**Background**

Small duct, cabinet and tray shops fold standard 3 m sheets on hand-worked machines that need two people and tire them by noon. They want a hydraulic box-and-pan folding machine that one operator can run, for long flanges as well as four-sided boxes.

**Goals**

- Fold mild steel (yield 240 MPa) 3 mm thick over 3 m, and 4 mm thick over 1.8 m.
- Fold to any angle up to 105°, to allow for springback.
- Clamp the full 3 m evenly, with no packing under the tools.
- Make up any box width from 150 mm, in steps of 60 mm or finer.
- Open 90 mm at the clamping edge, so that parts with returned edges come off.
- Set flange depths from 50 to 450 mm under power.
- Open, close, fold to 90° and return within 30 s, handling excluded.

**Constraints**

- 60 machines a year, at a factory cost of no more than €35,000 each.
- Sheets arrive on trolleys 900 mm high; the table must be level with them.
- Floor space is 5 m wide by 2.2 m deep, with all controls and with moving parts in any position.
- Dry mass is at most 5 t, the limit of the dealers' lifting gear.
- Supply: 400 V, three phases and neutral, from a 16 A socket.
- One shift a day, 400 folds, in a workshop at 5 to 40 °C with mill scale and dust.
- The tools may close and fold only while the operator holds them on from a place out of their reach. The site fences the back and keeps other people away.
- Electrics to IEC 60204-1, hydraulics to ISO 4413.

## Design

**What the sheet asks**

The fully plastic moment of 4 mm sheet over 1.8 m is 240 × 4²/4 × 1800 = 1.7 kN m; 3 mm over 3 m asks 1.6. Sheet hardens as it bends and is often stronger than its grade, so I rate the line at 7 kN m, about four times that. The blade pushes with its front edge, 32 mm ahead of the finger noses at mid setting: 7 kN m / 0.032 m = 220 kN. That force also tries to lift the clamp, and so sets the clamping force.

**A beam that swings**

A clamping beam on vertical slides would need about 140 kN at each end, a 113 mm bore at 140 bar, and slides that also take the fold's thrust. I let the beam swing about pivots 235 mm behind the bend line instead. Cylinders stand 360 mm behind the pivots and the noses 229 mm in front, so two bores of 90 mm do it: 2 × 89 kN × 360/229 = 280 kN. The pivots lie 5 mm below the noses, so swinging through 29° lifts these 229 × sin 29° − 5 × (1 − cos 29°) = 110 mm.

The working pressure is 135 bar. Less the beam's weight, 258 kN is left at the noses, or 59 kN m about the pivots. The fold asks 220 kN × 0.261 m = 57 kN m. The margin is thin, but a pilot check valve traps the oil, and the clamp gives way only at 160 bar, or 70 kN m.

**Camber instead of weight**

Under full load I estimate that the beam rises 1.9 mm in the middle and the bed sinks 0.7 mm. To bring 2.6 mm down to 0.5 mm by stiffness alone takes chords five times as heavy. The 40 mm face plate and the 60 mm keel already weigh 1.1 t together, so this would add over 4 t and break the 5 t limit. A row of crowning cylinders would cost more than one milling path. So the tool rail is milled to a camber of 2.5 mm, its ends higher than its middle. A nut under the truss post only trims it.

**Fingers and their load**

Seventeen fingers of 152.4 mm and six of 101.6 mm fill 3200 mm and combine in steps of 50.8 mm. Hardened 42CrMo4 tips are screwed to C45 stems, which hang in a T-slot and come off singly.

On a 300 mm sheet the full clamping force would put well over 100 kN on each of two fingers; I estimate that a stem's seat yields at 42 kN. The controller therefore sets a proportional reducing valve by sheet length: 7 bar, and 4 more for each 100 mm. That keeps a finger near 13 kN; a single one gets 24 kN, since the beam closes at 18 bar.

**Setback without slides**

The beam must move back for thick sheet, to about twice the thickness. Sliding pivots would need guides and locks under the full clamp load. I use an eccentric of 5 mm throw in each pivot, turned by a handwheel through a 50:1 self-locking worm gearbox. Over ±80° it gives 1.1 to 10.9 mm. With a 75 mm eccentric on 60 mm journals, a friction of 5/(37.5 + 30) = 0.074 is enough to hold it; the gearbox and a lock screw back this up.

**The apron and its cylinders**

The apron is one 50 mm plate of S355 on edge, 610 mm deep at full thickness in the middle. At 220 kN the bending moment is about 100 kN m and the stress 32 MPa. A plate half as deep would sag eight times as much. Eight hardened blades of 400 mm carry the wear and can be replaced singly.

One central cylinder would need an 89 mm bore and a hole through the bed's web where that bends most. Two of 63 mm pass through the open ends of the bed instead. Each pushes 43.6 kN. Their shortest lever, at 120°, is 121 mm, which gives 10.5 kN m. Lifting the apron takes about 2.5 of that, so the rated 7 remains.

**The bed**

With the table at 900 mm there is room for a deep box: a 30 mm web close behind the bend line, 510 mm deep in the middle, with a 25 mm deck, a 20 mm rear wall and a 15 mm sole. A hardened 42CrMo4 bar, 130 × 30 mm, takes the fingers.

**Pump, socket and floor**

A right-angle cycle with full opening moves 2.2 + 1.5 L through the fold cylinders and 2.1 + 2.6 L through the clamp cylinders. At 20 L/min that is 25 s. I take a 4 kW motor, which draws 8.2 A and is overloaded by up to a third in the last second of a stroke; with the gauge servo's 4 A that makes 15 A. A faster pump on a 5.5 kW motor of 11 A would reach 19 A in the same way, too much for the 16 A socket. Between strokes the pump runs unloaded, which spares the oil heat; its temperature over a shift at 40 °C must still be worked out.

A power pack beside the machine would take floor of its own. It goes between the housings, behind the bed.

**Back gauge**

Thirteen stops on one bar ride on two ball screws tied by a belt and driven by a 0.75 kW servo. They travel from 40 to 500 mm at 200 mm/s.

**Holding the operator at the console**

Closing and folding need a pedal and the console's start button held together, right down to the sheet. If the pedal alone moved the fingers over the last 6 mm, a hand could be on the blank under them. Two magnet blocks with handles come with the machine instead: set on the blades against the sides of a small blank, they keep it from shifting. They must come off before the fold, which would crush them against the fingers. The model doesn't have them yet. A loose console could be pulled up to the tools, so its floor plate has four holes for anchors M10. Two contactors in series cut the pump, and burst valves in the cylinders hold beam and apron if a hose fails.

**Making sixty a year**

Castings would need large patterns for few pieces. Housings, bed and beam are mostly flame-cut or laser-cut plate, welded and stress-relieved, then bored and milled; the apron is one annealed plate, bolted to its arms. This asks for flat parts, open seams and machining stock. Tips, blades and bed bar are milled, hardened and ground; most cylinder parts are turned. Sheet covers and cabinet are laser-cut, and folded where needed. Pump, valves, gearboxes, spherical bearings, ball screws, seals and switchgear are bought.

**Order of assembly**

The machined frame gets its bed bar, then fold cylinders, apron and dial. Pipes and power unit follow, then the gauge. The beam is lowered in with its fingers on, and eccentrics, cheeks and clamp cylinders hold it. Cylinder hoses, cabinet, panel, guards and console come last.

**Check against the brief**

The brief's limits stand in brackets.

- Sheet capacity: met by calculation, 7 kN m where the sheet asks 1.7; sample folds must confirm it.
- Angle: met, 120° (105°).
- Even clamping: to be tested; I estimate 0.1 mm left over the full line.
- Box widths: met up to 3099 mm, in steps of 50.8 mm from 101.6 mm (60 mm from 150 mm).
- Opening: met, 110 mm at the noses (90 mm). Behind them only 55 mm is free over the table and 32 mm over the gauge bar, so the buyer must still say how high the returned edges are.
- Flange depths: met, 40 to 500 mm (50 to 450 mm).
- Cycle: met by calculation, 25 s (30 s).
- Table height: met, 900 mm (900 mm).
- Floor space: met, about 4.5 × 1.84 m with the beam and the cabinet's door open (5 × 2.2 m). The console can stand up to 0.75 m further out.
- Mass: met by calculation (5 t). I estimated 4.2 t, but the pieces added up come nearer 4.7 t, so the first machine must be weighed.
- Supply: met, 12.2 A on the fullest phase, and about 15 A in the last second of a stroke (16 A).
- Duty and both standards: to be tested. In a room at 40 °C the cabinet would reach 61 °C, over the usual 55 °C for its electronics; it needs a filtered fan, which isn't drawn yet.
- Hold-to-run from out of reach: missed. One hand holds the start button, and the other can reach the apron, which is only 1.2 m off even with the console bolted down further out by the 0.75 m left on the floor. Before release the console needs a second start button for the other hand. Its desk is only 180 mm wide, so that one hand could press both: a wider console has to be worked out, with another core in its cord and another input at the safety controller. The tools' stopping time must also be measured, and the console bolted down as far out as that asks. The model doesn't have the second button yet.
- Cost: not costed; parts and hours must be priced before release (€35,000). Welded plate, a milled camber, one pump and bought units serve it.

Some weak spots stay open. The front has a single light ray, 7 mm beyond the apron's sweep, or 1 mm with the apron let down fully for thick sheet; that is no safety distance, and a hand can pass over it. So the ray only backs up the bolted console, whose two buttons, once the second is added, have to keep the operator's hands away by themselves. The back is open and relies on the site's fence. Because of the camber, fingers for a box must be grouped about the middle. The loaded beam also bows forward, so a long thin sheet is clamped with the middle noses up to 1.2 mm ahead of the end ones. The tool rail's milling must be worked out anew to set the middle ones back.

design.py (build123d, millimetres) builds the pieces and their assembly, and ends with product, the parts list, where each made piece names the folder of its shop programs. Its other words: bodies: what moves as one, the first standing still; joins: how the copies of a body hold; joints: a tree, each at 0 in the pose drawn; loops: pins that close a linkage; couples: gears, screws, belts and cables; followers: pushed along until they touch; cables: drawn only; order: each copy with the way it comes from, and how far; show: about six seconds of the product at work; stands: false if it is held, hung or bolted down; mounted: what a wall, door or bench holds; yearly: how many are made in a year; spec: the ratings, loads, sizes and flows of such a product; drives: what moves each axis; tools: tool points with their payload; unit: two parts of one bought reducer or screw; harnesses: wires and cables with their ends, holds and runs, cut to length; fills: oil, gas, sand, potting or vacuum in a vessel, not drawn. Part 1 of 10:

FILE: design.py
"""Hydraulic box-and-pan folding machine, 3200 mm. The bend line is the x axis raised to the working height; the operator stands at -y."""

from itertools import cycle
from math import atan2, copysign, cos, degrees, hypot, pi, radians, sin, sqrt, tan
from typing import NamedTuple

from build123d import *


RIGHT, LEFT, BACK, FRONT, UP, DOWN = (1, 0, 0), (-1, 0, 0), (0, 1, 0), (0, -1, 0), (0, 0, 1), (0, 0, -1)
ORIGIN = (0, 0, 0)
SIDES = (1, -1)  # right end first
RUN, SLIP = 0.05, 0.02  # play of a machined running fit and of a push fit, taken off the shaft

# Ratings
WORK_LENGTH, FOLD_Z = 3200, 900
FOLD_ANGLE, OPEN_ANGLE = 120, 29  # 29 degrees lift the finger noses 110
GAUGE_MIN, GAUGE_MAX, GAUGE_AT = 40, 500, 300
OIL_BAR, OIL_FLOW = 140, 20  # L/min; over 105 bar, for the last second of a stroke, the motor gives up to a third more than its rating
SHEET_MOMENT, FOLD_TORQUE = 7000, 10500
FOLD_FORCE, CLAMP_FORCE, GAUGE_THRUST = 220_000, 280_000, 1300  # N along the whole line: at the blade's front edge, at the finger noses, at the stops
OVERLOAD_BAR = 160  # the shut clamp gives way at this pressure if the apron stalls against it

# Cap screws are of class 12.9, hexagon bolts of 8.8. Set screws, and screws in what turns, swings or shakes, go in with medium thread locker
# Fasteners: head diameter and key of ISO 4762, flats and head height of ISO 4017, height of ISO 4032, clearance hole, counterbore, pitch
CAP = {3: (5.5, 2.5), 4: (7, 3), 5: (8.5, 4), 6: (10, 5), 8: (13, 6), 10: (16, 8), 12: (18, 10), 16: (24, 14)}
HEX = {6: (10, 4), 10: (16, 6.4), 12: (18, 7.5), 16: (24, 10), 20: (30, 12.5)}
NUT_H = {6: 5.2, 10: 8.4, 16: 14.8, 20: 18}
CLEAR = {3: 3.4, 4: 4.5, 5: 5.5, 6: 6.6, 8: 9, 10: 11, 12: 13.5, 16: 17.5, 20: 22}
CBORE = {5: 10, 6: 11, 8: 15, 10: 18, 12: 20, 16: 26}
PITCH = {3: 0.5, 4: 0.7, 5: 0.8, 6: 1, 8: 1.25, 10: 1.5, 12: 1.75, 16: 2, 20: 2.5}
G14, G38, G34 = 13.16, 16.66, 26.44  # pipe threads, ISO 228
G_PITCH = {G14: 1.337, G38: 1.337, G34: 1.814}
CORE = {3: 2.5, 4: 3.3, 5: 4.2, 6: 5, 8: 6.8, 10: 8.5, 12: 10.2, 16: 14, 20: 17.5, G14: 11.8, G38: 15.25, G34: 24.6}  # tap drills
KEYS = {12: (4, 4, 2.5), 14: (5, 5, 3), 19: (6, 6, 3.5), 25: (8, 7, 4)}  # DIN 6885 by the shaft: width, height and depth of the seat
NIPPLE_D, NIPPLE_PITCH, NIPPLE_TAP, GREASE_WAY, GREASE_OUTLET = 8, 1, 9, 7, 4  # grease nipples DIN 71412 A
VENT = 6  # lets the air out of a closed hollow while it is welded and annealed

# End housings
INNER, HOUSING_T = 1770, 40
OUTER, MID = INNER + HOUSING_T, INNER + HOUSING_T / 2
HOUSING_FRONT, HOUSING_REAR, HOUSING_TOP, STEP_Z, LEDGE_Z = -70, 700, 965, 845, 470
FOOT_W, FOOT_L, FOOT_T = 105, 100, 20
FOOT_YS = (HOUSING_FRONT + FOOT_L / 2, HOUSING_REAR - FOOT_L / 2)
FLOOR_HOLE, FOOT_HOLE_X, FOOT_HOLE_Y = 18, 25, 21  # a floor anchor M16 and a levelling screw
HOUSING_OUTLINE = [(HOUSING_FRONT, FOOT_T), (HOUSING_REAR, FOOT_T), (660, LEDGE_Z, 10), (535, LEDGE_Z, 6), (535, 620), (450, STEP_Z, 6),
                   (160, STEP_Z, 10), (160, HOUSING_TOP), (HOUSING_FRONT + 20, HOUSING_TOP), (HOUSING_FRONT, HOUSING_TOP - 20)]
CONDUIT_HOLE, CONDUIT_HOLE_D = (470, 650), 38

# Base
RAIL_W, RAIL_H, BASE_TOP, TUBE_WALL, TUBE_R = 40, 80, 100, 5, 6
FRONT_RAIL_Y, REAR_RAIL_Y = -30, 630
TIE, TIE_XS, MOTOR_TIE_XS = 50, (-590, 205), (1065, 1205)
TIE_L = REAR_RAIL_Y - FRONT_RAIL_Y - RAIL_W

# Bed: a welded box
DECK_Z, DECK_T, DECK_Y = 815, 25, (30, 350)
WEB_Y, WEB_T, WEB_END_Z, WEB_MID_Z = 40, 30, 480, 280
WALL_Y, WALL_T = 335, 20  # rear face of the box
SOLE_Z, SOLE_T = 520, 15
BOX_HALF = 1560  # the box is open beyond, where the fold cylinders pass
WEB_NECK_Z, WEB_NECK_R, KNEE_T, KNEE_FOOT = 730, 80, 50, 600  # the web arches over their rods, doubled by a knee
RIB_XS = [960 * k - 1440 for k in range(4)]
BED_BAR_W, BED_BAR_T, BED_BAR_RAMP = 130, 30, (8, 3)  # the ramp leads a folded edge back onto the bar
BED_SCREWS = [(200 * k - 1500, 80) for k in range(16)]
BED_BAR_EYES = [(x, BED_BAR_W / 2) for x in (-750, 750)]  # for eye bolts M12
SUPPORT_XS, SUPPORT_T = [560 * k - 1400 for k in range(6)], 40

# Apron hinges: spherical plain bearings GE 50, ISO 12240-1
HINGE_D, GE_OUTER, GE_BALL, GE_WIDE, GE_NARROW = 50, 75, 66, 35, 28
GE_SEAT, GE_SHOULDER = GE_OUTER - 0.03, 68  # the seats of one end are bored in line, N7
BLOCK_X, BLOCK_R, HINGE_R = (1610, 1680), 10, 60
HINGE_BRIDGE_T, HINGE_BRIDGE_TOP = 60, FOLD_Z + HINGE_R - BLOCK_R
GE_XS = (BLOCK_X[1] - GE_WIDE / 2, INNER + GE_WIDE / 2)
HINGE_PIN_X, HINGE_FLAT, HINGE_FLAT_W = (1640, 1840), HINGE_D / 2 - 2, 20
SPACER_D, SPACER_BORE, END_PLAY = 60, HINGE_D + 0.2, 0.3
COVER_D, COVER_T = 112, 10
COVER_SCREWS = [(47 * cos(radians(a)), 47 * sin(radians(a))) for a in (30, 150, 270)]

# Apron
APRON_HALF, APRON_T, APRON_END_Z, APRON_MID_Z, APRON_LEDGE_Z, TONGUE_Z = 1690, 50, 420, 190, 800, 855
BLADE_L, BLADE_H, BLADE_T, BLADE_GAP = 400, FOLD_Z - APRON_LEDGE_Z, 25, 1
APRON_FRONT = -BLADE_GAP - BLADE_T
APRON_REAR, APRON_Y = APRON_FRONT + APRON_T, APRON_FRONT + APRON_T / 2
BLADE_XS = [BLADE_L * (k + 0.5) - WORK_LENGTH / 2 for k in range(8)]
BLADE_RADII = (2, 1)  # front and rear edge
BLADE_HOLES, BLADE_SCREW_Z = [90 * k for k in range(-2, 3)], 830
LEVER_T, LEVER_FRONT, LEVER_FOOT = 40, -45, 370
LEVER_X = APRON_HALF + LEVER_T / 2
APRON_BOLT_ZS, APRON_DROP = (470, 570, 670, 770), 6  # slots let the apron down for thick sheet
JACK_X, JACK_LUG_H, WASHER_T = 1668, 30, 3
HUB_THREAD, HUB_SEAT = 16, HINGE_R - 2.5  # the apron is hung on eye bolts in its hubs, whose threads then take the pins' set screws

# Cylinders and their pins
PIN_D, PIN_BUSH_D, FORK_GAP, EAR_T = 30, 34, 44, 18  # wrapped bushes ISO 3547
FORK_W, FORK_R, FORK_THROAT, FORK_ROOT_R, FORK_NECK, EYE_R = FORK_GAP + 2 * EAR_T, 30, 57, 10.5, 84, 30
PIN_SHANK, PIN_HEAD, PIN_HEAD_T, PIN_TIP = PIN_D - 2 * RUN, 38, 5, 7
CLIP_GROOVE_D, CLIP_GROOVE_W, CLIP_PLAY = 28.6, 1.6, 0.4  # DIN 471
GREASE_GROOVE_D, GREASE_GROOVE_W, RELIEF_D, RELIEF_W = 29, 5, 29.3, 2
FOLD_BASE, FOLD_CRANK = (600, 160), (65, 655)  # y, z
FOLD_LENGTH = hypot(FOLD_CRANK[0] - FOLD_BASE[0], FOLD_CRANK[1] - FOLD_BASE[1])
FOLD_WAY = (0, (FOLD_CRANK[0] - FOLD_BASE[0]) / FOLD_LENGTH, (FOLD_CRANK[1] - FOLD_BASE[1]) / FOLD_LENGTH)
ANCHOR_T, ANCHOR_R = 20, 35
ANCHOR_X = APRON_HALF - 1 - ANCHOR_T
ANCHOR_GRIP = OUTER - ANCHOR_X
CLAMP_Y, CLAMP_BASE_Z, CLAMP_PIN_Z = 595, 435, 1190

# Inside the cylinders, with grooves for piston seal ISO 7425-1, rod seal ISO 5597, wiper ISO 6195 A and O-rings ISO 3601-2
CAP_SPIGOT, WELD_BEVEL, FINE_PITCH, THREAD_RELIEF = 14, 2.5, 2, 4
GLAND_L, GLAND_FLANGE, GLAND_THREAD_END, GLAND_PLAY, BORE_LEAD = 60, 6, 30, 0.1, (1.4, 5)
STOP_L, STOP_D, GUIDE_GAP = 9, 47, 0.4  # a nose on piston and gland ends the stroke and leaves the port open
STRIP_T, PISTON_STRIP, ROD_STRIP, STRIP_LAND, ROD_STRIP_ZS = 1.5, 5.6, 9.7, 4, (-55, -34)
PISTON_SEAL, ROD_SEAL, WIPER = (5.5, 4.2), (5, 8), (4, 5)  # depth and width of the groove
ROD_SEAL_Z, WIPER_Z, WIPER_LIP, LIP_GRIP = -19, -7, 2.75, 0.4
GLAND_GROOVES = [(WIPER_Z, WIPER), (ROD_SEAL_Z, ROD_SEAL), *[(z, (STRIP_T, ROD_STRIP)) for z in ROD_STRIP_ZS]]
GLAND_RING, ROD_RING, GLAND_RING_Z, ROD_RING_Z = (2.8, 4.8, 3.55), (2.1, 3.6, 2.65), -48, -8  # depth, width and cord
ROD_THREAD, ROD_LAND_D, ROD_LAND_L, PISTON_LAND_L, ROD_NUT_H, FLATS_L = 27, 30, 12, 15, 13.5, 14
SPANNER_HOLE, SPANNER_DEPTH, PISTON_SPANNER_R = 6, 5, 18.5
PORT_BOSS_D, PORT_BOSS_L, PORT_FOOT, PORT_SINK, PORT_WAY, PORT_THREAD_L = 30, 20, 20, 1.5, 6, 13


class Ram(NamedTuple):
    """A cylinder's sizes; lengths along it count from its base pin."""

    bore: float
    rod: float
    tube: float
    flats: float
    neck: float  # where the cap begins
    floor: float  # and ends
    piston: float
    stroke: float
    closed: float  # pin to pin
    band: tuple  # turned true for the clamp of the honing machine

    @property
    def top(self):
        return self.floor + self.piston + self.stroke + GLAND_L

    @property
    def area(self):
        return pi * self.bore**2 / 4

    @property
    def push(self):
        return round(OIL_BAR / 10 * self.area, -2)

    @property
    def speed(self):
        """The two cylinders of a pair share the pump's flow."""
        return round(OIL_FLOW * 1e6 / 60 / (2 * self.area))

    @property
    def thread(self):
        return self.bore + 5

    @property
    def ports(self):
        return [(self.tube / 2 - PORT_SINK, 0, z + STOP_L - 4) for z in (self.floor, self.top - GLAND_L)]

    @property
    def strips(self):
        return STOP_L + STRIP_LAND, self.piston - STRIP_LAND - PISTON_STRIP

    @property
    def seal(self):
        return (STOP_L + self.piston - PISTON_SEAL[1]) / 2

    @property
    def spanner(self):
        return [(s * (self.bore / 2 - 4), 0, 0) for s in SIDES]

    @property
    def shoulder(self):
        """The end of the rod's spanner flats, from the piston's nose."""
        return self.closed - self.floor - FORK_NECK - 18


FOLD_RAM = Ram(bore=63, rod=35, tube=76, flats=30, neck=38, floor=60, piston=42, stroke=445, closed=728.5, band=(490, 535))
CLAMP_RAM = Ram(bore=90, rod=40, tube=105, flats=36, neck=50, floor=90, piston=60, stroke=220, closed=552, band=(313, 358))

# Clamping beam, in its own frame: origin at the finger noses, y up the sloping face, z out of it
SLOPE, SETBACK = 48, 6
BEAM = Pos(0, SETBACK, FOLD_Z) * Rot(SLOPE, 0, 0)
FACE, FACE_FRONT, FACE_T = -45, -25, 40  # fronts of the tool rail and of the face plate, which stands proud of it
TOOL_RAIL, TOOL_RAIL_T, SLOT_BEHIND = (250, 315), 60, 35  # the fingers bear on the lip in front of the slot
SLOT_Z, SLOT_GATE_X, SLOT_GATE = FACE - SLOT_BEHIND, 1690, (44, 26, 8)  # a gate for the nuts at each end: length, width, radius
SLOT_W, SLOT_HEAD, SLOT_LIP, SLOT_FLOOR = 14, 25, 16, 25  # T-slot 14, DIN 650
RAIL_LAP, RAIL_LAP_Z = 30, FACE_FRONT - FACE_T - SLOT_Z  # the rail reaches on behind the face plate, and is welded to its edge and its back
CAMBER = 2.5  # the ends of the finger line stand this much over its middle: about what beam (1.9) and bed (0.7) give when a full sheet is clamped
CAMBER_Y, CAMBER_Z = sin(radians(SLOPE)), cos(radians(SLOPE))  # its shares up the face and out of it
SLOT_HEAD_Z = 0.9  # the slot's neck follows the camber; its head runs straight, through the middle of that rise
FACE_END, FACE_CROWN, CROWN_HALF = 668, 886, 1200
TRUSS_APEX, TRUSS_HALF, TRUSS_W, TRUSS_T, TRUSS_R, POST_D = 1096, 1570, 30, 16, 40, 20
TRUSS_FALL = (TRUSS_APEX - FACE_END) / INNER
TRUSS_SOCKET, TRUSS_SINK, TRUSS_THREAD_L = POST_D + 0.5, 25, 55  # a nut on the post's foot tightens the tie and trims the camber
BELLY_T, BELLY_W, BELLY_LEDGE, KEEL_W, KEEL_T, BEAM_BACK = 30, 93, 24, 320, 60, (630, 650)  # plate thicknesses
KEEL_NOTCH_X, KEEL_NOTCH_Y, KEEL_NOTCH_R = 1700, 200, 30  # room for a clamp cylinder's fork, its circlip and a finger
BELLY = BEAM * Pos(0, TOOL_RAIL[0] + BELLY_LEDGE, FACE - TOOL_RAIL_T) * Rot(-SLOPE, 0, 0)
KEEL = BELLY * Pos(0, BELLY_W) * Rot(OPEN_ANGLE, 0, 0)  # with the beam open it lies level, 55 over the table and 32 over the gauge bar
BEAM_RIB_T, BEAM_RIB_FRONT, BEAM_RIB_XS, COPE = 15, 365, [700 * k - 1050 for k in range(4)], 15
HOOK_T, HOOK_Y, HOOK_Z = 40, 250, 1070
RATING_AT, WARNING_AT = (1585, 560), (1585, 458)
TILT_AT, TILT_L, TILT_W, TILT_H, TILT_HOLES = (1680, BELLY_W / 2), 70, 50, 20, (-27, 27)  # a sensor under the belly reads the opening

# Fingers: seventeen of 6 inches and six of 4 inches
WIDE, NARROW, FINGER_GAP = 152.4, 101.6, 0.4
WIDE_XS = [WIDE * (k + 0.5) - WORK_LENGTH / 2 for k in range(17)]
NARROW_XS = [WIDE * 17 + NARROW * (k + 0.5) - WORK_LENGTH / 2 for k in range(6)]
FINGER_XS = WIDE_XS + NARROW_XS
TIP_L, TIP_T, NOSE_R, NOSE_ANGLE = 120, 20, 1, SLOPE - 1.2
TIP_SCREWS, TIP_SINK = [(0, 106), (-19, 86), (19, 86)], 11
STEM_W, STEM_TOE, STEM_HEEL, STEM_BOLT_SEAT, STEM_END = 60, 72, 165, 202, TOOL_RAIL[1] - 4
STEM_R, TONGUE_W, TONGUE_H, TONGUE_GAP, TONGUE_GAP_R = 3, SLOT_W - 0.1, 12, 24, 8.5

# Setback: an eccentric pivot at each end, turned by a worm gearbox 050
PIVOT_Y, THROW = 235, 5
PIVOT_Z = FOLD_Z - THROW
JOURNAL_D, ECCENTRIC_D, BUSH_D, LUG_R = 60, 75, 85, 65  # so large beside the throw that a friction of 0.075 holds the eccentric under load
BUSH_GRIP, PIN_BUSH_GRIP = 0.09, 0.06  # how tight the bushes are in their seats
CHEEK_W, CHEEK_T, CHEEK_FOOT, CHEEK_TOP, CHEEK_EASE = 130, 30, -205, 60, 5
SHIM_D, SHIM_T = 95, CHEEK_EASE - 0.2  # shims chosen on assembly place the right arm; the left one floats between its cheeks
ECCENTRIC_L, JOURNAL_R, CAM_EDGE, BUSH_GROOVE_D, LUG_ROOM = HOUSING_T + 2 * SHIM_T, 0.8, (0.4, 1.5), ECCENTRIC_D + 2, LUG_R + THROW + 4
CHEEK_SCREWS, DOWEL_Z, DOWEL_D = [(y, z) for y in (-42, 42) for z in (-90, -182)], -135, 25
SIDE_DOWELS, SIDE_DOWEL_D, SIDE_DOWEL_IN, SIDE_DOWEL_HOLE = [(y, DOWEL_Z) for y in (-42, 42)], 20, 15, 17  # keep the cheeks from turning under the fold
DOWEL_SEAT, SIDE_DOWEL_SEAT = (d - 0.04 for d in (DOWEL_D, SIDE_DOWEL_D))  # S7: the dowels are tight in the housing, and the cheeks slide onto them
WORM_FACE, WORM_HUB, WORM_RISE, WORM_BORE, WORM_RATIO, WORM_SPIGOT, WORM_RECESS = 43.5, 46, 50, 25, 50, 70, 3
COLLAR_D, COLLAR_T, COLLAR_BORE, COLLAR_SPIGOT, COLLAR_SINK = 110, 25, JOURNAL_D + 0.5, 68, 10  # a collar takes lock screw and upper gearbox screws, so that the cheek's eye stays whole
WORM_X, WORM_SINK = OUTER + CHEEK_T + COLLAR_T + WORM_FACE, CHEEK_EASE + 10
STUB_Z = WORM_X - MID - WORM_HUB - 1  # where the eccentric shaft steps down into the gearbox
WORM_SCREWS = [(42.5 * cos(radians(a)), 42.5 * sin(radians(a))) for a in (45, 135, 225, 315)]
UPPER_WORM_SCREWS, LOWER_WORM_SCREWS = WORM_SCREWS[:2], WORM_SCREWS[2:]
WORM_CAP_SCREWS = [(x, z) for x in (-18.5, 18.5) for z in (-18.5, 18.5)]
WHEEL_D, WHEEL_Y, WHEEL_BORE, WHEEL_HUB_L, WORM_SEAL = 125, 82, 14, 22, 62
WORM_SEAL_HOLLOW, SHAFT_CENTRE_D = (44, 56), 6  # between a seal's lip and its rim; the centre on which the eccentric shaft is ground
LOCK_SCREW_L, LOCK_Z, LOCK_FLAT = 50, 11, COLLAR_D / 2 - 2  # locks the outer journal once the setback is set
CODE_RING_D, CODE_RING_T, CODE_GAP, CODE_SEAT_L = 80, 10, 1, 13  # an encoder on the inner end of each eccentric reads setback and lift
READER_L, READER_H, READER_T, READER_GLAND, READER_HOLES = 40, 28, 12, 10, [(x, -62) for x in (-12, 12)]
READER_Y = -(CODE_RING_D + READER_H) / 2 - CODE_GAP
KEY_L, KEY_W, KEY_SEAT = 70, KEYS[WORM_BORE][0], WORM_BORE / 2 - KEYS[WORM_BORE][2]

# Angle dial on the right hinge pin, in its own frame: z outward, x to the rear
DIAL_X, DIAL_D, DIAL_HUB_T, RING_T, RING_BORE, LOBE_R, DIAL_CAP_D, DIAL_CAP_T = 1822, 126, 26, 12, 80, 70, 92, 3
DIAL = Plane((DIAL_X, 0, FOLD_Z), x_dir=BACK, z_dir=RIGHT).location
DIAL_FACE, RING_PLAY, HUB_LOBE_T, HUB_SCREW_Z = DIAL_HUB_T + RING_T, 0.1, 14, 9
CAP_Z, HUB_D, HUB_BORE_L = DIAL_FACE + RING_PLAY, DIAL_D - 1, HINGE_PIN_X[1] - DIAL_X
CAP_SCREWS, CAP_SINK = [(32.5 * cos(radians(a)), 32.5 * sin(radians(a))) for a in (60, 180, 300)], 9  # from the back of the hub
LOBE_HALF, LOBE_FOOT, SENSOR_ANGLE = 5, 12, 270  # a sensor switches as the leading corner of its lobe comes over it
LEVER_ANGLES, POINTER_ANGLE, RING_SCREW_R, POINTER_R = (118, 275), 97, 55, 57
POINTER_W, POINTER_H, POINTER_L, POINTER_HEEL, POINTER_LIFT = 10, 7, 15, 9, 5
SET_ANGLE = 90
SCALE_T, SCALE_R, SCALE_ZERO = 1, 44, POINTER_ANGLE - SET_ANGLE
TICKS = [(SCALE_ZERO + a, 3.5 if a % 15 else 6) for a in range(0, FOLD_ANGLE + 1, 5)]  # angle and length: one every 5 degrees, a long one every 15
SCALE_SCREWS = [(33 * cos(radians(a)), 33 * sin(radians(a))) for a in (3, 137)]
SENSOR_XS, SENSOR_Z, SENSOR_SHELF_Z = (DIAL_X + 7, DIAL_X + 32), FOLD_Z - LOBE_R - 1.5, 805
SENSOR_SCREWS, SENSOR_BRACKET_T, SENSOR_HOLE = [(y, SENSOR_SHELF_Z - 24) for y in (-14, 14)], 4, 12.5
CLIP_Y, CLIP_ZS = 10, (745, 675)

# Back gauge: two ball screws 20 x 10 beside profile rails 20, tied by a toothed belt
GAUGE_XS, SCREW_OFF, GUIDE_OFF = (1100, -1100), -28, 38
GAUGE_Y, GAUGE_W, GAUGE_T = (135, 715), 130, 20
GAUGE_SEAT_Z, GAUGE_SEAT_W, GAUGE_SEAT_R = DECK_Z - 2, GAUGE_W + 30, 12  # milled into the deck after welding
GAUGE_SEATS = [[(x + s * GAUGE_SEAT_W / 2, y, GAUGE_SEAT_R) for s in SIDES for y in (GAUGE_Y[0] - 2, DECK_Y[1] + 20)[::s]] for x in GAUGE_XS]
GAUGE_Z = GAUGE_SEAT_Z + GAUGE_T
SCREW_D, LEAD, BALL_D, SCREW_H, SCREW_JOURNAL, SCREW_END = 20, 10, 4, 28, 15, 12
SCREW_Z, SUPPORT_W, SUPPORT_SEAT, JOURNAL_L = GAUGE_Z + SCREW_H, 70, 10, 40
SCREW_KEY_Z, SCREW_KEY_L = 67, 45
FREE_END_Y, FREE_L, FIXED_END_Y, FIXED_L = 145, 20, 698.5, 27
GUIDE_Y, GUIDE_L, GUIDE_W = 425, 560, 20
SHOULDER_X, SHOULDER_H = GUIDE_OFF + GUIDE_W / 2, 3  # datum edge for the rail
BUFFER_D, BUFFER_BORE, BUFFER_T = 32, 21, 8  # the nut sinks over 4 into these before the heads of its screws meet a bearing block
GUIDE_HOLES = [60 * k - 270 for k in range(10)]
GAUGE_SCREWS = [(x, y) for x in (-52, 8) for y in (220, 620)]
FREE_HOLES, FIXED_HOLES = [(x, 0) for x in (-27, 27)], [(x, y) for x in (-27, 27) for y in (-7.5, 7.5)]
CARRIAGE_HOLES, CARRIAGE_H = [(x, y) for x in (-16, 16) for y in (-18, 18)], 30
NUT_HOLES = [(23.5 * cos(radians(a)), 23.5 * sin(radians(a))) for a in (45, 135, 225, 315)]
NUT_BORE, NUT_SEAT, SADDLE_HALF, SADDLE_DROP, SADDLE_WING, SADDLE_GRIP = 36, 15, 31, 24, GUIDE_OFF - SCREW_OFF + 24, 24
STOP_REACH, STOP_W, STOP_XS, STOP_SCREWS = 125, 30, [200 * k for k in range(-6, 7)], (-8, 8)
STOP_DIP, CHANNEL_W, CHANNEL_DEPTH, CHANNEL_R = 7, STOP_W + 6, 9, 8  # the stops reach below the table, where a drooping sheet meets them, and run in channels of the bed bar
STOP_CHANNELS = [[(x + s * CHANNEL_W / 2, y, CHANNEL_R) for s in SIDES for y in (GAUGE_MIN - 10, BED_BAR_W + 20)[::s]] for x in STOP_XS]
STOP_HOLE, M6_WASHER_T = 8, 1.6  # each stop is set to its channel in wide holes
BAR_L, BAR_W, BAR_T, BAR_Z = 2500, 50, 20, FOLD_Z + 3
SADDLE_Y, SADDLE_TOP, SADDLE_SEAT = GAUGE_AT + STOP_REACH + BAR_W / 2, BAR_Z - SCREW_Z, GAUGE_Z + CARRIAGE_H - SCREW_Z
SHELF_T, STRUT_W, STRUT_H, STRUT_WALL, STRUT_SLOPE, STRUT_Z = 20, 60, 40, 4, 38, 537
STRUT_L = (DECK_Z - SHELF_T - STRUT_Z) / sin(radians(STRUT_SLOPE))
CROSS_L, CROSS_Z, CROSS_T = 2520, (755, 890), 10
CROSS_SCREWS = [(x + dx, GAUGE_Z - GAUGE_T / 2) for x in GAUGE_XS for dx in (SCREW_OFF, 20)]
BELT_COVER_D, BELT_COVER_DROP, BELT_COVER_T, BELT_COVER_XS = 115, 60, 2.5, (-1200, -400, 400, 1200)
COVER_SPACER_D, COVER_SPACER_Z = 20, 855  # between the runs of the cross belt
PULLEY_TEETH, PULLEY_D, PULLEY_W, PULLEY_L, BELT_W, BELT_T = 24, 37.06, 18, 26, 15, 1.7  # HTD 5M
MOUNT_Y, MOUNT_W, MOUNT_H, MOUNT_T, MOUNT_TRAVEL = GAUGE_Y[1] + CROSS_T, 146, 96, 8, 10  # the servo slides to tighten its belt
MOUNT_SCREWS = [(x, drop) for x in (-58, 58) for drop in (-15, 32)]  # the belt passes on both sides of an upper one
CROSS_SPAN, IDLER_IN, IDLER_DROP, IDLER_TRAVEL = GAUGE_XS[0] - GAUGE_XS[1], 130, 50, 30  # an idler in a slot tightens the cross belt
IDLER_X, IDLER_Z = GAUGE_XS[1] + SCREW_OFF + IDLER_IN, SCREW_Z - IDLER_DROP
SLOT_COVER_W, SLOT_COVER_T = 24, 2  # shuts the slot wherever the idler stands
PULLEY_YS = [MOUNT_Y + MOUNT_T + 1 + k * PULLEY_W for k in (0, 1)]
IDLER_POST_D, IDLER_POST_L = 25, PULLEY_YS[1] - 1 - MOUNT_Y
SERVO_SPAN, SERVO_Z, SERVO_W, SERVO_SPIGOT, SERVO_SHAFT = 180, 815, 80, 70, 19  # servo flange 80: 4 x M6 on 90
SERVO_X = GAUGE_XS[0] + SCREW_OFF - sqrt(SERVO_SPAN**2 - (SCREW_Z - SERVO_Z) ** 2)
SERVO_HOLES = [(45 * cos(radians(a)), 45 * sin(radians(a))) for a in (45, 135, 225, 315)]
SERVO_POWER, SERVO_FEEDBACK = (0, 52, -70), (0, 52, -98)  # sockets M17 and M12 under it

# Power unit: motor IEC 112M B35 and vane pump SAE A, in a frame at the shaft's shoulder, z along the shaft, y up
MOTOR_Y, MOTOR_PAD_X, MOTOR_PAD_T, MOTOR_H = 450, sum(MOTOR_TIE_XS) / 2, 15, 112
MOTOR_X, MOTOR_Z = MOTOR_TIE_XS[0] - 70, BASE_TOP + MOTOR_PAD_T + MOTOR_H
MOTOR = Plane((MOTOR_X, MOTOR_Y, MOTOR_Z), x_dir=FRONT, z_dir=LEFT).location
MOTOR_FEET, MOTOR_BOX_W, MOTOR_BOX_Z, MOTOR_BOX_FLOOR, MOTOR_BOX_TOP, MOTOR_LID_T = (-95, 95), 112, -115, 100, 150, 14
MOTOR_GLAND, MOTOR_BOARD, MOTOR_BOARD_PITCH = (128, 0, MOTOR_BOX_Z - MOTOR_BOX_W / 2), (118, 0, -95), 14  # the terminal box opens to the front; its board has clamps for U, V, W and earth
MOTOR_LID_SCREWS = [(y, MOTOR_BOX_Z + z) for y in (-46, 46) for z in (-46, 46)]
FLANGE_HOLES = [(107.5 * cos(radians(a)), 107.5 * sin(radians(a))) for a in (45, 135, 225, 315)]
BELL_L, PUMP_HOLES, PUMP_PORT, PUMP_HALF = 115, [(-53.2, 0), (53.2, 0)], 76, 48
PUMP_L, PUMP_RING_Z, PUMP_RING_W, PUMP_ROTOR_D = 98, 38, 16, 44
TANK_X, TANK_Y, TANK_L, TANK_W, TANK_H, TANK_T = -270, 485, 1250, 330, 275, 3  # wide enough for the first side to clear the brake's ram
RIM_W, RIM_T, GASKET_T, GASKET_SQUEEZE, LID_T = 25, 10, 2, 0.4, 6
LID_Z = BASE_TOP + TANK_H + RIM_T + GASKET_T - GASKET_SQUEEZE
LID_TOP, LID_SINK_D = LID_Z + LID_T, 13.5  # for screws ISO 10642 M6
LID_SCREWS = [(204 * k, s * (14 - TANK_W / 2)) for k in range(-3, 4) for s in SIDES] + [(x, y) for x in (-612, 612) for y in (-85, 85)]
FILLER_AT, FILTER_AT, MANIFOLD_AT = (-120, 55), (60, 15), (480, 35)  # from the middle of the lid
LEVEL_AT, SUCTION_AT, DRAIN_AT = (-30, 195), (MOTOR_Y - TANK_Y, 55), (0, 28)
TANK_BOSS_D, TANK_BOSS_L, TANK_HOLE = 42, 16, 28
FILTER_HOLE, FILTER_PITCH, LEVEL_PITCH = 66, 90, 76
BAFFLE_X, BAFFLE_H = 280, 170
MANIFOLD_L, MANIFOLD_W, MANIFOLD_H = 220, 90, 80
MANIFOLD = Pos(TANK_X + MANIFOLD_AT[0], TANK_Y + MANIFOLD_AT[1], LID_TOP)
MANIFOLD_SCREWS = [(x, y) for x in (-100, 100) for y in (-35, 35)]
STATIONS = (-70, -15, 40)  # fold, clamp, relief and unloading; faces ISO 4401-03 (NG6)
STACKS = (1, 3, 1)  # sandwich plates under each valve; the clamp has overload relief, pilot check and reducing valve
WORK_PORTS = ((STATIONS[0], 55), (STATIONS[1], 25))  # x, z; A in front, B behind
GALLERY_D, GALLERY_Z, PASSAGE_D, SWITCH_PORT_Z = 10, 40, 7, 62
PORT_DEPTH, PLUG_THREAD, PLUG_PITCH, DRILLED_PAST = 15, 8, 1, 4
FEED_PORTS = ((22, GALLERY_Z), (-20, GALLERY_Z))  # y, z of P and T
MANOMETER_AT = (85, FEED_PORTS[0][0], MANIFOLD_H)
NG6_BOLTS = [(-15.5, -20.25), (-16.25, 20.25), (16.25, 20.25), (15.5, -20.25)]
NG6_PORTS = [(10.4, 1.25), (0, -7.55), (-10.4, 1.25), (0, 9.95)]  # P, A, T, B
CROSS_DRILLINGS = [(s, (station + x, s * MANIFOLD_W / 2, GALLERY_Z), y) for s, (x, y) in zip(SIDES, NG6_PORTS[::2]) for station in STATIONS]
GALLERY_PORTS, GALLERY_ENDS = ([((end * s * MANIFOLD_L / 2, *port), (-end * s, 0, 0)) for s, port in zip(SIDES, FEED_PORTS)] for end in SIDES)  # mouth and way; the far ends are plugged
SWITCH_PORT = (STATIONS[1], MANIFOLD_W / 2, SWITCH_PORT_Z)
SIDE_PORTS = [(s, (x, s * MANIFOLD_W / 2, z), y) for s, (_, y) in zip(SIDES, NG6_PORTS[::-2]) for x, z in WORK_PORTS]
PASSAGES = [  # mouth, way and depth
    *[((station + x, y, MANIFOLD_H), DOWN, MANIFOLD_H - GALLERY_Z + DRILLED_PAST) for station in STATIONS for x, y in NG6_PORTS[::2]],
    *[((x, y, MANIFOLD_H), DOWN, MANIFOLD_H - z + DRILLED_PAST) for _, (x, _, z), y in SIDE_PORTS],
    (MANOMETER_AT, DOWN, MANIFOLD_H - GALLERY_Z),
    *[(start, (0, -s, 0), MANIFOLD_W / 2 - s * y + DRILLED_PAST) for s, start, y in (*CROSS_DRILLINGS, *SIDE_PORTS, (1, SWITCH_PORT, NG6_PORTS[3][1]))],
]
SANDWICH_H, SANDWICH_L, VALVE_W, VALVE_L, VALVE_GRIP = 40, 76, 46, 65, 40
PORT_RING, PORT_RECESS = (9.25, 1.78), (13, 1.4)  # bore and cord of the O-rings in a valve's face, and their seats
SPOOL_D, SPOOL_NECK, SPOOL_L, SPOOL_STROKE, CHAMBER_D, CHAMBER_W = 12, 7, 52, 3, 18, 4.5
SPOOL_Y, SPOOL_Z, CHAMBER_PITCH = NG6_PORTS[0][1], VALVE_W / 2, NG6_PORTS[3][1] - NG6_PORTS[0][1]
VENTED_NECKS, OPEN_NECKS = ((-20, -10), (-5.5, 5.5), (10, 20)), ((-17.5, 2),)  # at rest a spool shuts P and vents A and B to T, so that the holding valves seat, or opens P to T
ARMATURE_D, ARMATURE_Y, ARMATURE_L, PUSH_PIN_D = 16, 55, 30, 4
POLE_D, COIL_L, COIL_NUT_L, SOCKET_Y, SOCKET_Z, PLUG_W, PLUG_REACH = 23, 54, 18, 56, 52, 28, 32  # plugs EN 175301-803 A
PLUG_TURNS = (180, 90, 90, 90, 90)  # fold, clamp (rear and front) and unloading: each plug is turned toward its lead
RELIEF_KNOB_Y, ADJUSTER_D, ADJUSTER_L = SANDWICH_L / 2 + 40, 14, 60
REDUCER_COIL_D, REDUCER_SOCKET = 36, (24, 70, SANDWICH_H / 2)
MONITOR_D, MONITOR_L, SWITCH_L = 16, 45, 55  # a monitor reports the unloading spool at rest; like the pressure switch it ends in a socket M12
TAP_L, TAP_BALL, TAP_BALL_Z, TAP_STEM, SUCTION_BORE = 62, 32, 27, 10, 19  # a ball valve shuts the tank off for work on the pump

# The beam closes at 18 bar, of which its own weight takes 8 when open and 6 when shut; each bar over that puts 2 kN on the noses.
# On the sheet, which lies in the middle of the line, the controller raises the proportional reducing valve to 7 bar and 4 more for each 100 mm
#   of the job's length, if that is over 18: 135 bar at 3200 mm, and 13 kN a finger. The touch panel shows the pressure that the switch in the clamp line reads.
# If the beam sinks 0.8 mm further than that length allows, too few fingers bear: the pressure stops rising, under 25 kN a finger, and the fold is refused.
# The fold is permitted with the fingers on the sheet and the pressure within 3 bar; the pilot check valve then holds the beam. It opens at 60 bar.

# Oil lines along the bed: clamp close, clamp open, fold up, fold down
PIPE_D, PIPE_WALL, PIPE_Y, PIPE_END = 16, 2, WALL_Y + 16.5, 1370
PIPE_ZS, TEE_X = [740 - 47 * k for k in range(4)], -145
PIPE_CLAMPS = [(s * (x - 34 * (k % 2)), z) for x in (PIPE_END - 70, 640) for s in SIDES for k, z in enumerate(PIPE_ZS)]
CLAMP_HOLES, TEE_CORE, SOCKET = (-13, 13), 15, 18
THROTTLE_X, THROTTLE_Z, THROTTLE_CORE = 1170, PIPE_ZS[1], 24  # evens the speed of the beam's two ends
ELBOW_RISE, BEND_RISE, BEND_R, TAIL = 24, 54, 24, 62  # a hose leaves its fitting TAIL from the corner
INSERT_BORES = {G38: 7, G34: 15}  # of the inserts that the hoses are crimped on

BURST_L = 34  # a valve in each cylinder's cap port holds apron or beam if a line fails

# Side guards: plain sheet in a frame of square tube, on a stile of square bar
GUARD_TUBE, GUARD_WALL, GUARD_L, GUARD_Z, PANEL_T = 30, 2, 660, (190, 965), 1.5
GUARD_X, GUARD_Y = OUTER - GUARD_TUBE / 2, HOUSING_FRONT - GUARD_L / 2
GUARD_H, GUARD_MID = GUARD_Z[1] - GUARD_Z[0], sum(GUARD_Z) / 2
GUARD_SCREWS, GUARD_SINK, GUARD_R, STILE_R = (-305, 305), 13, 3, 2
GROMMET_D, GROMMET_YS = 12, (-285, 270)  # the light beam's lead runs inside the foot rail
EYE_W, EYE_PLATE_L, LENS_AHEAD = 50, 84, 13  # the ray runs from post to post, just beyond the apron's sweep
EYE_SOCKET = (-EYE_W / 2 - 10, 0, 9)  # M12, toward the machine
EYE_Y, EYE_Z, EYE_PLATE_T, EYE_HOLES = HOUSING_FRONT - GUARD_L + EYE_W / 2, GUARD_MID - 20, 5, [(-18, -18), (18, 18)]

# Cabinet on the right housing, in its own frame: z outward, x to the rear
SHEET = 1.5
CABINET_W, CABINET_H, CABINET_D, DOOR_D, DOOR_GAP, DOOR_INSET = 525, 440, 180, 18, 4, 6
CABINET_Y, CABINET_Z = 247.5, 390
CABINET = Plane((OUTER, CABINET_Y, CABINET_Z), x_dir=BACK, z_dir=RIGHT).location
CABINET_SCREWS = [(x, y) for x in (-230, 230) for y in (-190, 190)]
DOOR_FACE = CABINET_D + SHEET + DOOR_GAP + DOOR_D
DOOR_AXIS, DOOR_HINGE_YS = (CABINET_W / 2 + 7, CABINET_D + SHEET + DOOR_GAP - 0.5), (-150, 150)
LEAF_T, LEAF_HOLES, CLINCH_HOLE = 3, [(-7.5, -17), (-22.5, -17)], 5.4  # y, z from the hinge
LEAF_SCREWS = [(y + dy, DOOR_AXIS[1] + dz) for y in DOOR_HINGE_YS for dy, dz in LEAF_HOLES]
LOCK_AT, HANDLE_L, DOOR_PLATE_AT = (-CABINET_W / 2 + 45, 60), 90, (0, 10)
ISOLATOR_AT = (-CABINET_W / 2, 180, 135)  # as high as the front wall goes
DOOR_SWITCH_AT, DOOR_SWITCH_T, DOOR_SWITCH_HOLES = (-150, -192, CABINET_D - 3), 16, [(x, -12) for x in (-10, 10)]
BRIDGE_T, PLUNGER_D, PLUNGER_TRAVEL = 4, 8, 4
GLAND_TOP, GLAND_THREAD_L, PLUG_AT, PLUG_D = 28, 9, (-1200, 760, 32), 64  # the supply plug, on 4 m of cord behind the machine
CONDUIT_GLANDS, FLOOR_GLANDS, SENSOR_GLANDS = [(-142.5, 60), (222.5, 60)], [(-225, 35), (-225, 135)], [(-230, 60), (-225, 80)]  # x, z; floor: console and mains; sensors: in roof and floor
BACK_GLANDS = [(182, 196), (132, 196)]  # x, y of the servo's and the field cables' glands, tightened from within; their nuts lie in holes of the housing
BACK_GLAND_D, GLAND_HOLE, RIM_WIDE, SEAL_W, SEAL_T = 25, 20.5, 20, 15, 6

# Cables, across their jackets, and the corrugated conduit
MAINS_D, CORD_D, TRUNK_D, SERVO_D, FEEDBACK_D, LEAD_D, DIAL_LEAD_D, DATA_D, BOND_D = 14, 9, 11.5, 8, 6, 5, 3, 4, 3.7
CONDUIT, CONDUIT_BORE, CONDUIT_SEAT, PANEL_LOOM, RISER = 19, 14, 18, 11, 6  # the last two: the panel's loom, and the sleeved cores that rise in the console
SERVO_WAYS = [(SERVO_D, 4, -1), (FEEDBACK_D, -2.5, 4.5), (BOND_D, -4, -4)]  # d, x, y of the holes in a gland's insert
FIELD_WAYS, DIAL_WAYS = [(TRUNK_D, -3.2, 0), (LEAD_D, 5.5, -3), (LEAD_D, 5.5, 3)], [(DIAL_LEAD_D, 0, 1.8), (DIAL_LEAD_D, 0, -1.8)]

# Switchgear on the mounting plate. Power lies in the upper row, 24 V in the lower; each cable's terminals stand next to its gland
PLATE_W, PLATE_H, PLATE_T, STANDOFF = 476, 356, 4, 12
PLATE_Z = SHEET + STANDOFF + PLATE_T
PLATE = CABINET * Pos(0, 0, PLATE_Z)
PLATE_SCREWS = [(x, y) for x in (-228, 228) for y in (-165, 165)]
ROW_START, DIN_YS, DIN_LS, DIN_X, DIN_H, ROW_HOLE_IN = -134, (78, -88), (360, 310), -200, 7.5, 15  # top-hat rails 35 x 7.5, IEC 60715; a second short one stands upright
DUCT_YS, DUCT_LS, DUCT_X, DUCT_W, DUCT_H, DUCT_T, DUCT_PITCH, DUCT_SLOT = (163, -7, -168), (220, 300, 340), -148, 25, 60, 2, 20, 10
UPRIGHT_Y, UPRIGHT_L = (DUCT_YS[0] + DUCT_YS[2]) / 2, DUCT_YS[0] - DUCT_YS[2] + DUCT_W  # a fourth duct links the three
MOTOR_BREAKER, CONTACTOR, BREAKER, SUPPLY, SERVO_DRIVE = (45, 90, 85), (45, 78, 86), (36, 85, 70), (40, 110, 110), (50, 150, 145)  # width, height, depth
SAFETY_RELAY, SAFETY_CONTROLLER, CONTROLLER, FUSE = (22.5, 100, 110), (45, 100, 110), (110, 90, 75), (6, 60, 55)
DISTRIBUTOR, COMMON, TERMINAL, SIGNAL_TERMINAL, END_CLAMP = (14, 44, 42), (28, 44, 42), (6, 48, 45), (3.3, 44, 42), (8, 44, 28)
TERMINAL_GAP, ENTRY_Z, ENTRY_DEPTH, WIRE_Z, MAINS_Z = 0.2, 30, 8, 35, 44

ENTRIES = {  # rows of wire entries: top (1) or bottom (-1), x, z, pitch, and their marks
    MOTOR_BREAKER: [(1, 0, 45, 15, "1 3 5"), (-1, 0, 45, 15, "2 4 6")],
    CONTACTOR: [(1, 0, 35, 14, "1 3 5"), (1, 0, 60, 14, "13 21 A1"), (-1, 0, 35, 14, "2 4 6"), (-1, 0, 60, 14, "14 22 A2")],
    BREAKER: [(1, 0, 45, 18, "1 3"), (-1, 0, 45, 18, "2 4")],
    SUPPLY: [(1, 2, 35, 5, "L N"), (1, -15, 35, 5, "PE"), (-1, 2, 30, 5, "P1 P2"), (-1, 2, 42, 5, "P3 M")],
    SAFETY_RELAY: [(1, 0, 28, 5, "S11 S12 S21 S22"), (1, 0, 48, 5, "A1 14 S33 S34"), (-1, 0, 28, 5, "A2 13 23 24"), (-1, 0, 48, 5, "33 34")],
    SAFETY_CONTROLLER: [(1, 3, 28, 5, "AI1 AI2 AI3 AI4 AI5 AI6"), (1, 3, 48, 5, "Q1 Q2 Q3 I8"), (-1, 3, 22, 5, "I1 I2 I3 I4 I5 I6 I7"), (-1, 3, 48, 5, "T1 T2 VQ A1 A2"), (-1, 3, 35, 3.8, "A B G S")],
    CONTROLLER: [(1, -16, 35, 5, "1L Q0 Q1 Q2 Q3"), (1, 24, 35, 5, "AI AO I8"), (-1, -16, 22, 5, "I0 I1 I2 I3"), (-1, 24, 22, 5, "I4 I5 I6 I7 L M"),
                 (-1, 44, 35, 3.8, "A1 B1 G1 S1"), (-1, -36, 35, 3.8, "A2 B2 G2 S2"), (-1, 4, 35, 3.8, "P+ P- D+ D- A3 B3 RDY S3")],
    FUSE: [(-1, 0, ENTRY_Z, 5, "1"), (1, 0, ENTRY_Z, 5, "2")],
    DISTRIBUTOR: [(1, 0, ENTRY_Z, 3.5, "1 2 3 4"), (-1, 0, ENTRY_Z, 3.5, "5 6 7 8")],
    COMMON: [(1, 0, ENTRY_Z, 3.5, "1 2 3 4 5 6 7 8"), (-1, 0, ENTRY_Z, 3.5, "9 10 11 12 13 14 15 16")],
    **{size: [(-1, 0, ENTRY_Z, size[0], "1")] for size in (TERMINAL, SIGNAL_TERMINAL)},
}
FRONT_ENTRIES = {size: (0, 3 * size[1] / 8, size[2] - 5) for size in (TERMINAL, SIGNAL_TERMINAL)}  # the cores from outside are pushed in from the door's side
SWITCHGEAR = {  # mark: copy, size, row and x
    "Q2": ("Motor breaker-1", MOTOR_BREAKER, 0, -111), "K1": ("Contactor-1", CONTACTOR, 0, -64), "K2": ("Contactor-2", CONTACTOR, 0, -17),
    "F1": ("Circuit breaker-1", BREAKER, 0, 26), "F2": ("Circuit breaker-2", BREAKER, 0, 63),
    "K3": ("Safety relay-1", SAFETY_RELAY, 1, -122), "A2": ("Safety controller-1", SAFETY_CONTROLLER, 1, -87), "A1": ("Controller-1", CONTROLLER, 1, -8),
    "XC": ("Distributor-1", DISTRIBUTOR, 1, 55), "XS": ("Distributor-2", DISTRIBUTOR, 1, 69.5), "X0": ("Common distributor-1", COMMON, 1, 91),
    "F3": ("Valve fuse-1", FUSE, 1, 108.5), "F4": ("Control fuse-1", FUSE, 1, 115), "F5": ("Sensor fuse-1", FUSE, 1, 121.5), "G1": ("Power supply-1", SUPPLY, 1, 154),
}
FUSE_CLAMP_X, STRIP_STARTS, POWER_GROUPS, EARTHED = 129, ((DIN_X, 105), (90, DIN_YS[0])), ("mains", "box", "frame", "motor"), ("PE", "SCREEN")
STRIPS = (  # the net of each terminal, cable by cable: down the upright rail, and along the upper one
    {"home": "S24 0V HOME", "angle": "S24 0V ANGLE", "box": "PE", "mains": "PE", "data": "HMI_A HMI_B HMI_0V SCREEN",
     "stop": "STOP1B STOP1C STOP2B STOP2C RESET1 RESET2", "pump": "C24 0V PUMP1 PUMP2 PUMP3 PE", "selectors": "MODE1 MODE2 CLAMP1 CLAMP2 FOLD1 FOLD2",
     "door": "STOP1A STOP1B STOP2A STOP2B", "receiver": "S24 0V BEAM1 BEAM2", "console": "STOP1C STOP1D STOP2C STOP2D TEST2 START TEST1 PEDAL1 PEDAL2 PEDAL3 PEDAL4 PE"},
    {"trunk": "FOLD_UP FOLD_DOWN CLAMP_SHUT CLAMP_OPEN LOAD REDUCER SPOOL SET PRESSURE LEFT1 LEFT2 S24 0V PE SCREEN",
     "setback": "S24 0V RIGHT1 RIGHT2 SCREEN", "opening": "S24 0V OPEN1 OPEN2 SCREEN", "frame": "PE", "motor": "U V W PE"})
DRIVE_AT, DRIVE_HOLES, DRIVE_FOOT_T, GEAR_WASHER_T = (210, -55), (-81, 81), 3, 0.5
DRIVE_SOCKETS = {  # plug, mouth, way out, way of the row, and the size of the mouth
    "mains": ("pluggable 5.08 3", (-SERVO_DRIVE[0] / 2, DUCT_YS[1] - DRIVE_AT[1], MAINS_Z), LEFT, UP, (16, 15)),
    "command": ("pluggable 3.81 8", (-8, -SERVO_DRIVE[1] / 2, WIRE_Z), FRONT, RIGHT, (32, 11)), "sto": ("pluggable 3.81 2", (-14, -SERVO_DRIVE[1] / 2, 48), FRONT, RIGHT, (9, 11)),
    "motor": ("pluggable 5.08 4", (-5, SERVO_DRIVE[1] / 2, 85), BACK, RIGHT, (21, 15)), "feedback": ("D-sub 9", (-6, SERVO_DRIVE[1] / 2, 120), BACK, RIGHT, (20, 11))}
GEAR_SCREWS = [  # x, y and what lies under the head
    *[(ROW_START + x, y, t) for ys, lengths, t in ((DIN_YS, DIN_LS, 1), (DUCT_YS, DUCT_LS, DUCT_T)) for y, length in zip(ys, lengths) for x in (ROW_HOLE_IN, length - ROW_HOLE_IN)],
    *[(x, y + s * (length / 2 - ROW_HOLE_IN), t) for x, y, length, t in ((DIN_X, 0, DIN_LS[1], 1), (DUCT_X, UPRIGHT_Y, UPRIGHT_L, DUCT_T)) for s in SIDES],
    *[(DRIVE_AT[0], DRIVE_AT[1] + y, DRIVE_FOOT_T) for y in DRIVE_HOLES]]
SWITCH_BLOCK, SWITCH_PITCH, SWITCH_ENTRIES = (52, 52, 55), 11, ((0, -26, -27), (0, -13, -55))  # the main switch's contacts, with a neutral terminal beside the three poles
WALL_X = CABINET_W / 2 - SHEET
BOX_EARTH_AT, HINGE_EARTH_AT, DOOR_EARTH_AT, FRAME_EARTH_AT = (-WALL_X, -20, 108), (WALL_X, -155, 148), (205, 60), (INNER, 420, 500)
LUG_T, LUG_L, LUG_AXIS, LOCK_WASHER_T = 0.8, 18, 2.6, 0.7
MOUNT_BASE, MOUNT_HIGH, CABINET_TIES = 19, 5, [(-75, 135), (0, 135), (120, 88), (-120, 100)]  # tie mounts; y, z on the front wall: two for the mains, the panel's loom, the door switch's lead

# Cable ways along the housings and the lower edge of the bed
CLIP_T, CLIP_TAB = 2.4, 7.5
DIAL_CLIP, PAIR_CLIP, TRUNK_CLIP, SERVO_CLIP = 2 * DIAL_LEAD_D, 2 * LEAD_D, 12, SERVO_D + FEEDBACK_D  # bores of the P-clips
LEFT_CLIP_SEATS = [(-10, 150, 90), (140, 310, 140), (290, 495, 100), (385, 720, 0), (385, 590, 0)]  # y, z and the way of the tab, inside the housing: light beam's sender, setback encoder
RIGHT_CLIP_SEATS, KEEL_CLIP_AT = [(363, 720, 180), (432, 720, 0)], (TILT_AT[0] + 11, 55)  # setback encoder and opening sensor, whose lead is also held under the keel
PAIR_CLIP_XS, TRUNK_CLIP_XS, SERVO_CLIP_XS = [130 - 295 * k for k in range(7)], [1640 - 310 * k for k in range(4)], (1600, 1420, 1240)
CONDUIT_CLIPS, STRUT_TIE = [(x, 581) for x in (1570, 1460)], 130  # x, z on the bed; how far up the right strut the servo's cables are tied
JUNCTION_X, JUNCTION_Z, JUNCTION_L, JUNCTION_W, JUNCTION_T, SOCKET_H, SOCKET_DEPTH = 398, 536, 206, 48, 18, 21, 9  # sockets M12, IEC 61076-2-101
JUNCTION_HOLES, JUNCTION_PORTS, SPARE_PORTS = (-94, 94), [(28 * k - 70, y) for y in (12, -12) for k in range(6)], (5, 11)
LEAD_BAR_W, LEAD_BAR_T, LEAD_BAR_L, LEAD_BAR_Z, LEAD_BAR_TIES = 20, 6, 290, 563, (135, 265)  # carries the valves' leads beside the manifold
GUARD_TIE_ZS = (430, 300)

# Control panel on a swivelling post
POST_X, POST_Y, POST_W, POST_WALL, POST_R, POST_FOOT = OUTER + 60, 105, 50, 3, 8, 780
BRACKET_Z, BRACKET_HOLES = 740, [(y, z) for y in (-48, 48) for z in (-26, 26)]
PANEL_W, PANEL_L, PANEL_D, PANEL_SLOPE, PANEL_SEAT_Z = 270, 400, 100, 48, 1250
PANEL_BOX_T, PANEL_RIM_T, FRONT_T = 2, 4, 2
PANEL_GASKET_T, PANEL_SPACER_T, PANEL_SPACER_D = 3, 2, 8  # spacers stop the front when the foam has given a third
PANEL_BASE, PANEL_BASE_T, POST_AT, POST_HOLE = (240, 300), 6, (-70, 20), 40  # a plate spreads the post's load into the box
PANEL = Pos(POST_X, POST_Y, PANEL_SEAT_Z) * Rot(PANEL_SLOPE, 0, 0) * Pos(-POST_AT[0], -POST_AT[1], PANEL_BASE_T)
PANEL_SCREWS = [(124 * i, 94.5 * k) for i in range(-1, 2) for k in range(-2, 3) if i or abs(k) == 2]
SCREEN_Y, CONTACT_BLOCK, BUTTON_HOLE = 85, (30, 42, 47), 22.3  # holes for 22 mm devices, IEC 60947-5-1
SCREEN_DEPTH, SCREEN_SOCKETS, BLOCK_ENTRY_Z, BLOCK_PITCH = 39, ((-40, -45), (-30, 35)), -36, 7  # supply and data behind the screen; wire entries of a contact block
PANEL_EARTH_AT, BOX_TIE, FRONT_TIES = (40, 20), (0, 80), [(40, -10), (-52, -92.5), (52, -92.5)]
*PANEL_BUTTONS, PANEL_STOP = [(52 * k - 78, y) for y in (-55, -130) for k in range(4)]  # lamp, pump on, pump off, reset; selectors for mode, clamp and fold

# Pedal console, in its own frame: origin on the floor under the middle of its front edge
CONSOLE = Pos(2122, -700, 0)
CONSOLE_HALF, CONSOLE_D, CONSOLE_LEAN, CONSOLE_TOE, CONSOLE_T, CONSOLE_FLOOR_T = 145, 220, 4, 8.5, 2.5, 5
CONSOLE_SIDES = [Pos(s * CONSOLE_HALF, 0, 0.1) * Rot(0, 0, s * CONSOLE_TOE) * Rot(0, -s * CONSOLE_LEAN, 0) for s in SIDES]
CONSOLE_BROW, CONSOLE_CHIN, DESK_SLOPE, CONSOLE_WAIST = 745, 670, 7, 95
DESK = Pos(0, 0, CONSOLE_BROW) * Rot(DESK_SLOPE, 0, 0)
DESK_STOP, DESK_BUTTON = (0, 75), (-10, 150)
WINDOW_ZS, PEDAL_Y, PEDAL_XS, CONSOLE_GLAND = (240, 375, 510), 90, (-40, 40), (-75, 40)
PEDAL_HOLES = [(x, y) for x in (-80, 80) for y in (-50, 50)]
CONSOLE_ANCHORS, CONSOLE_ANCHOR_HOLE = [(s * x, y) for s in SIDES for x, y in ((118, 30), (92, 192))], 12  # for floor anchors M10, beside and behind the foot switch
HEAD_DEPTH, PILLAR_D, PILLARS = 68, 12, [(x, 105) for x in (-50, 50)]  # a cover shuts the head from below
CONSOLE_LEAD_X, CONSOLE_LEAD_ZS, HOLDER_H = -20, (150, 300, 450, 600), 6
PEDAL_SOCKET, CONSOLE_EARTH_AT = (30, 89, 20), (10, 80)  # M12, behind the foot switch's hood; x, z on the console's back
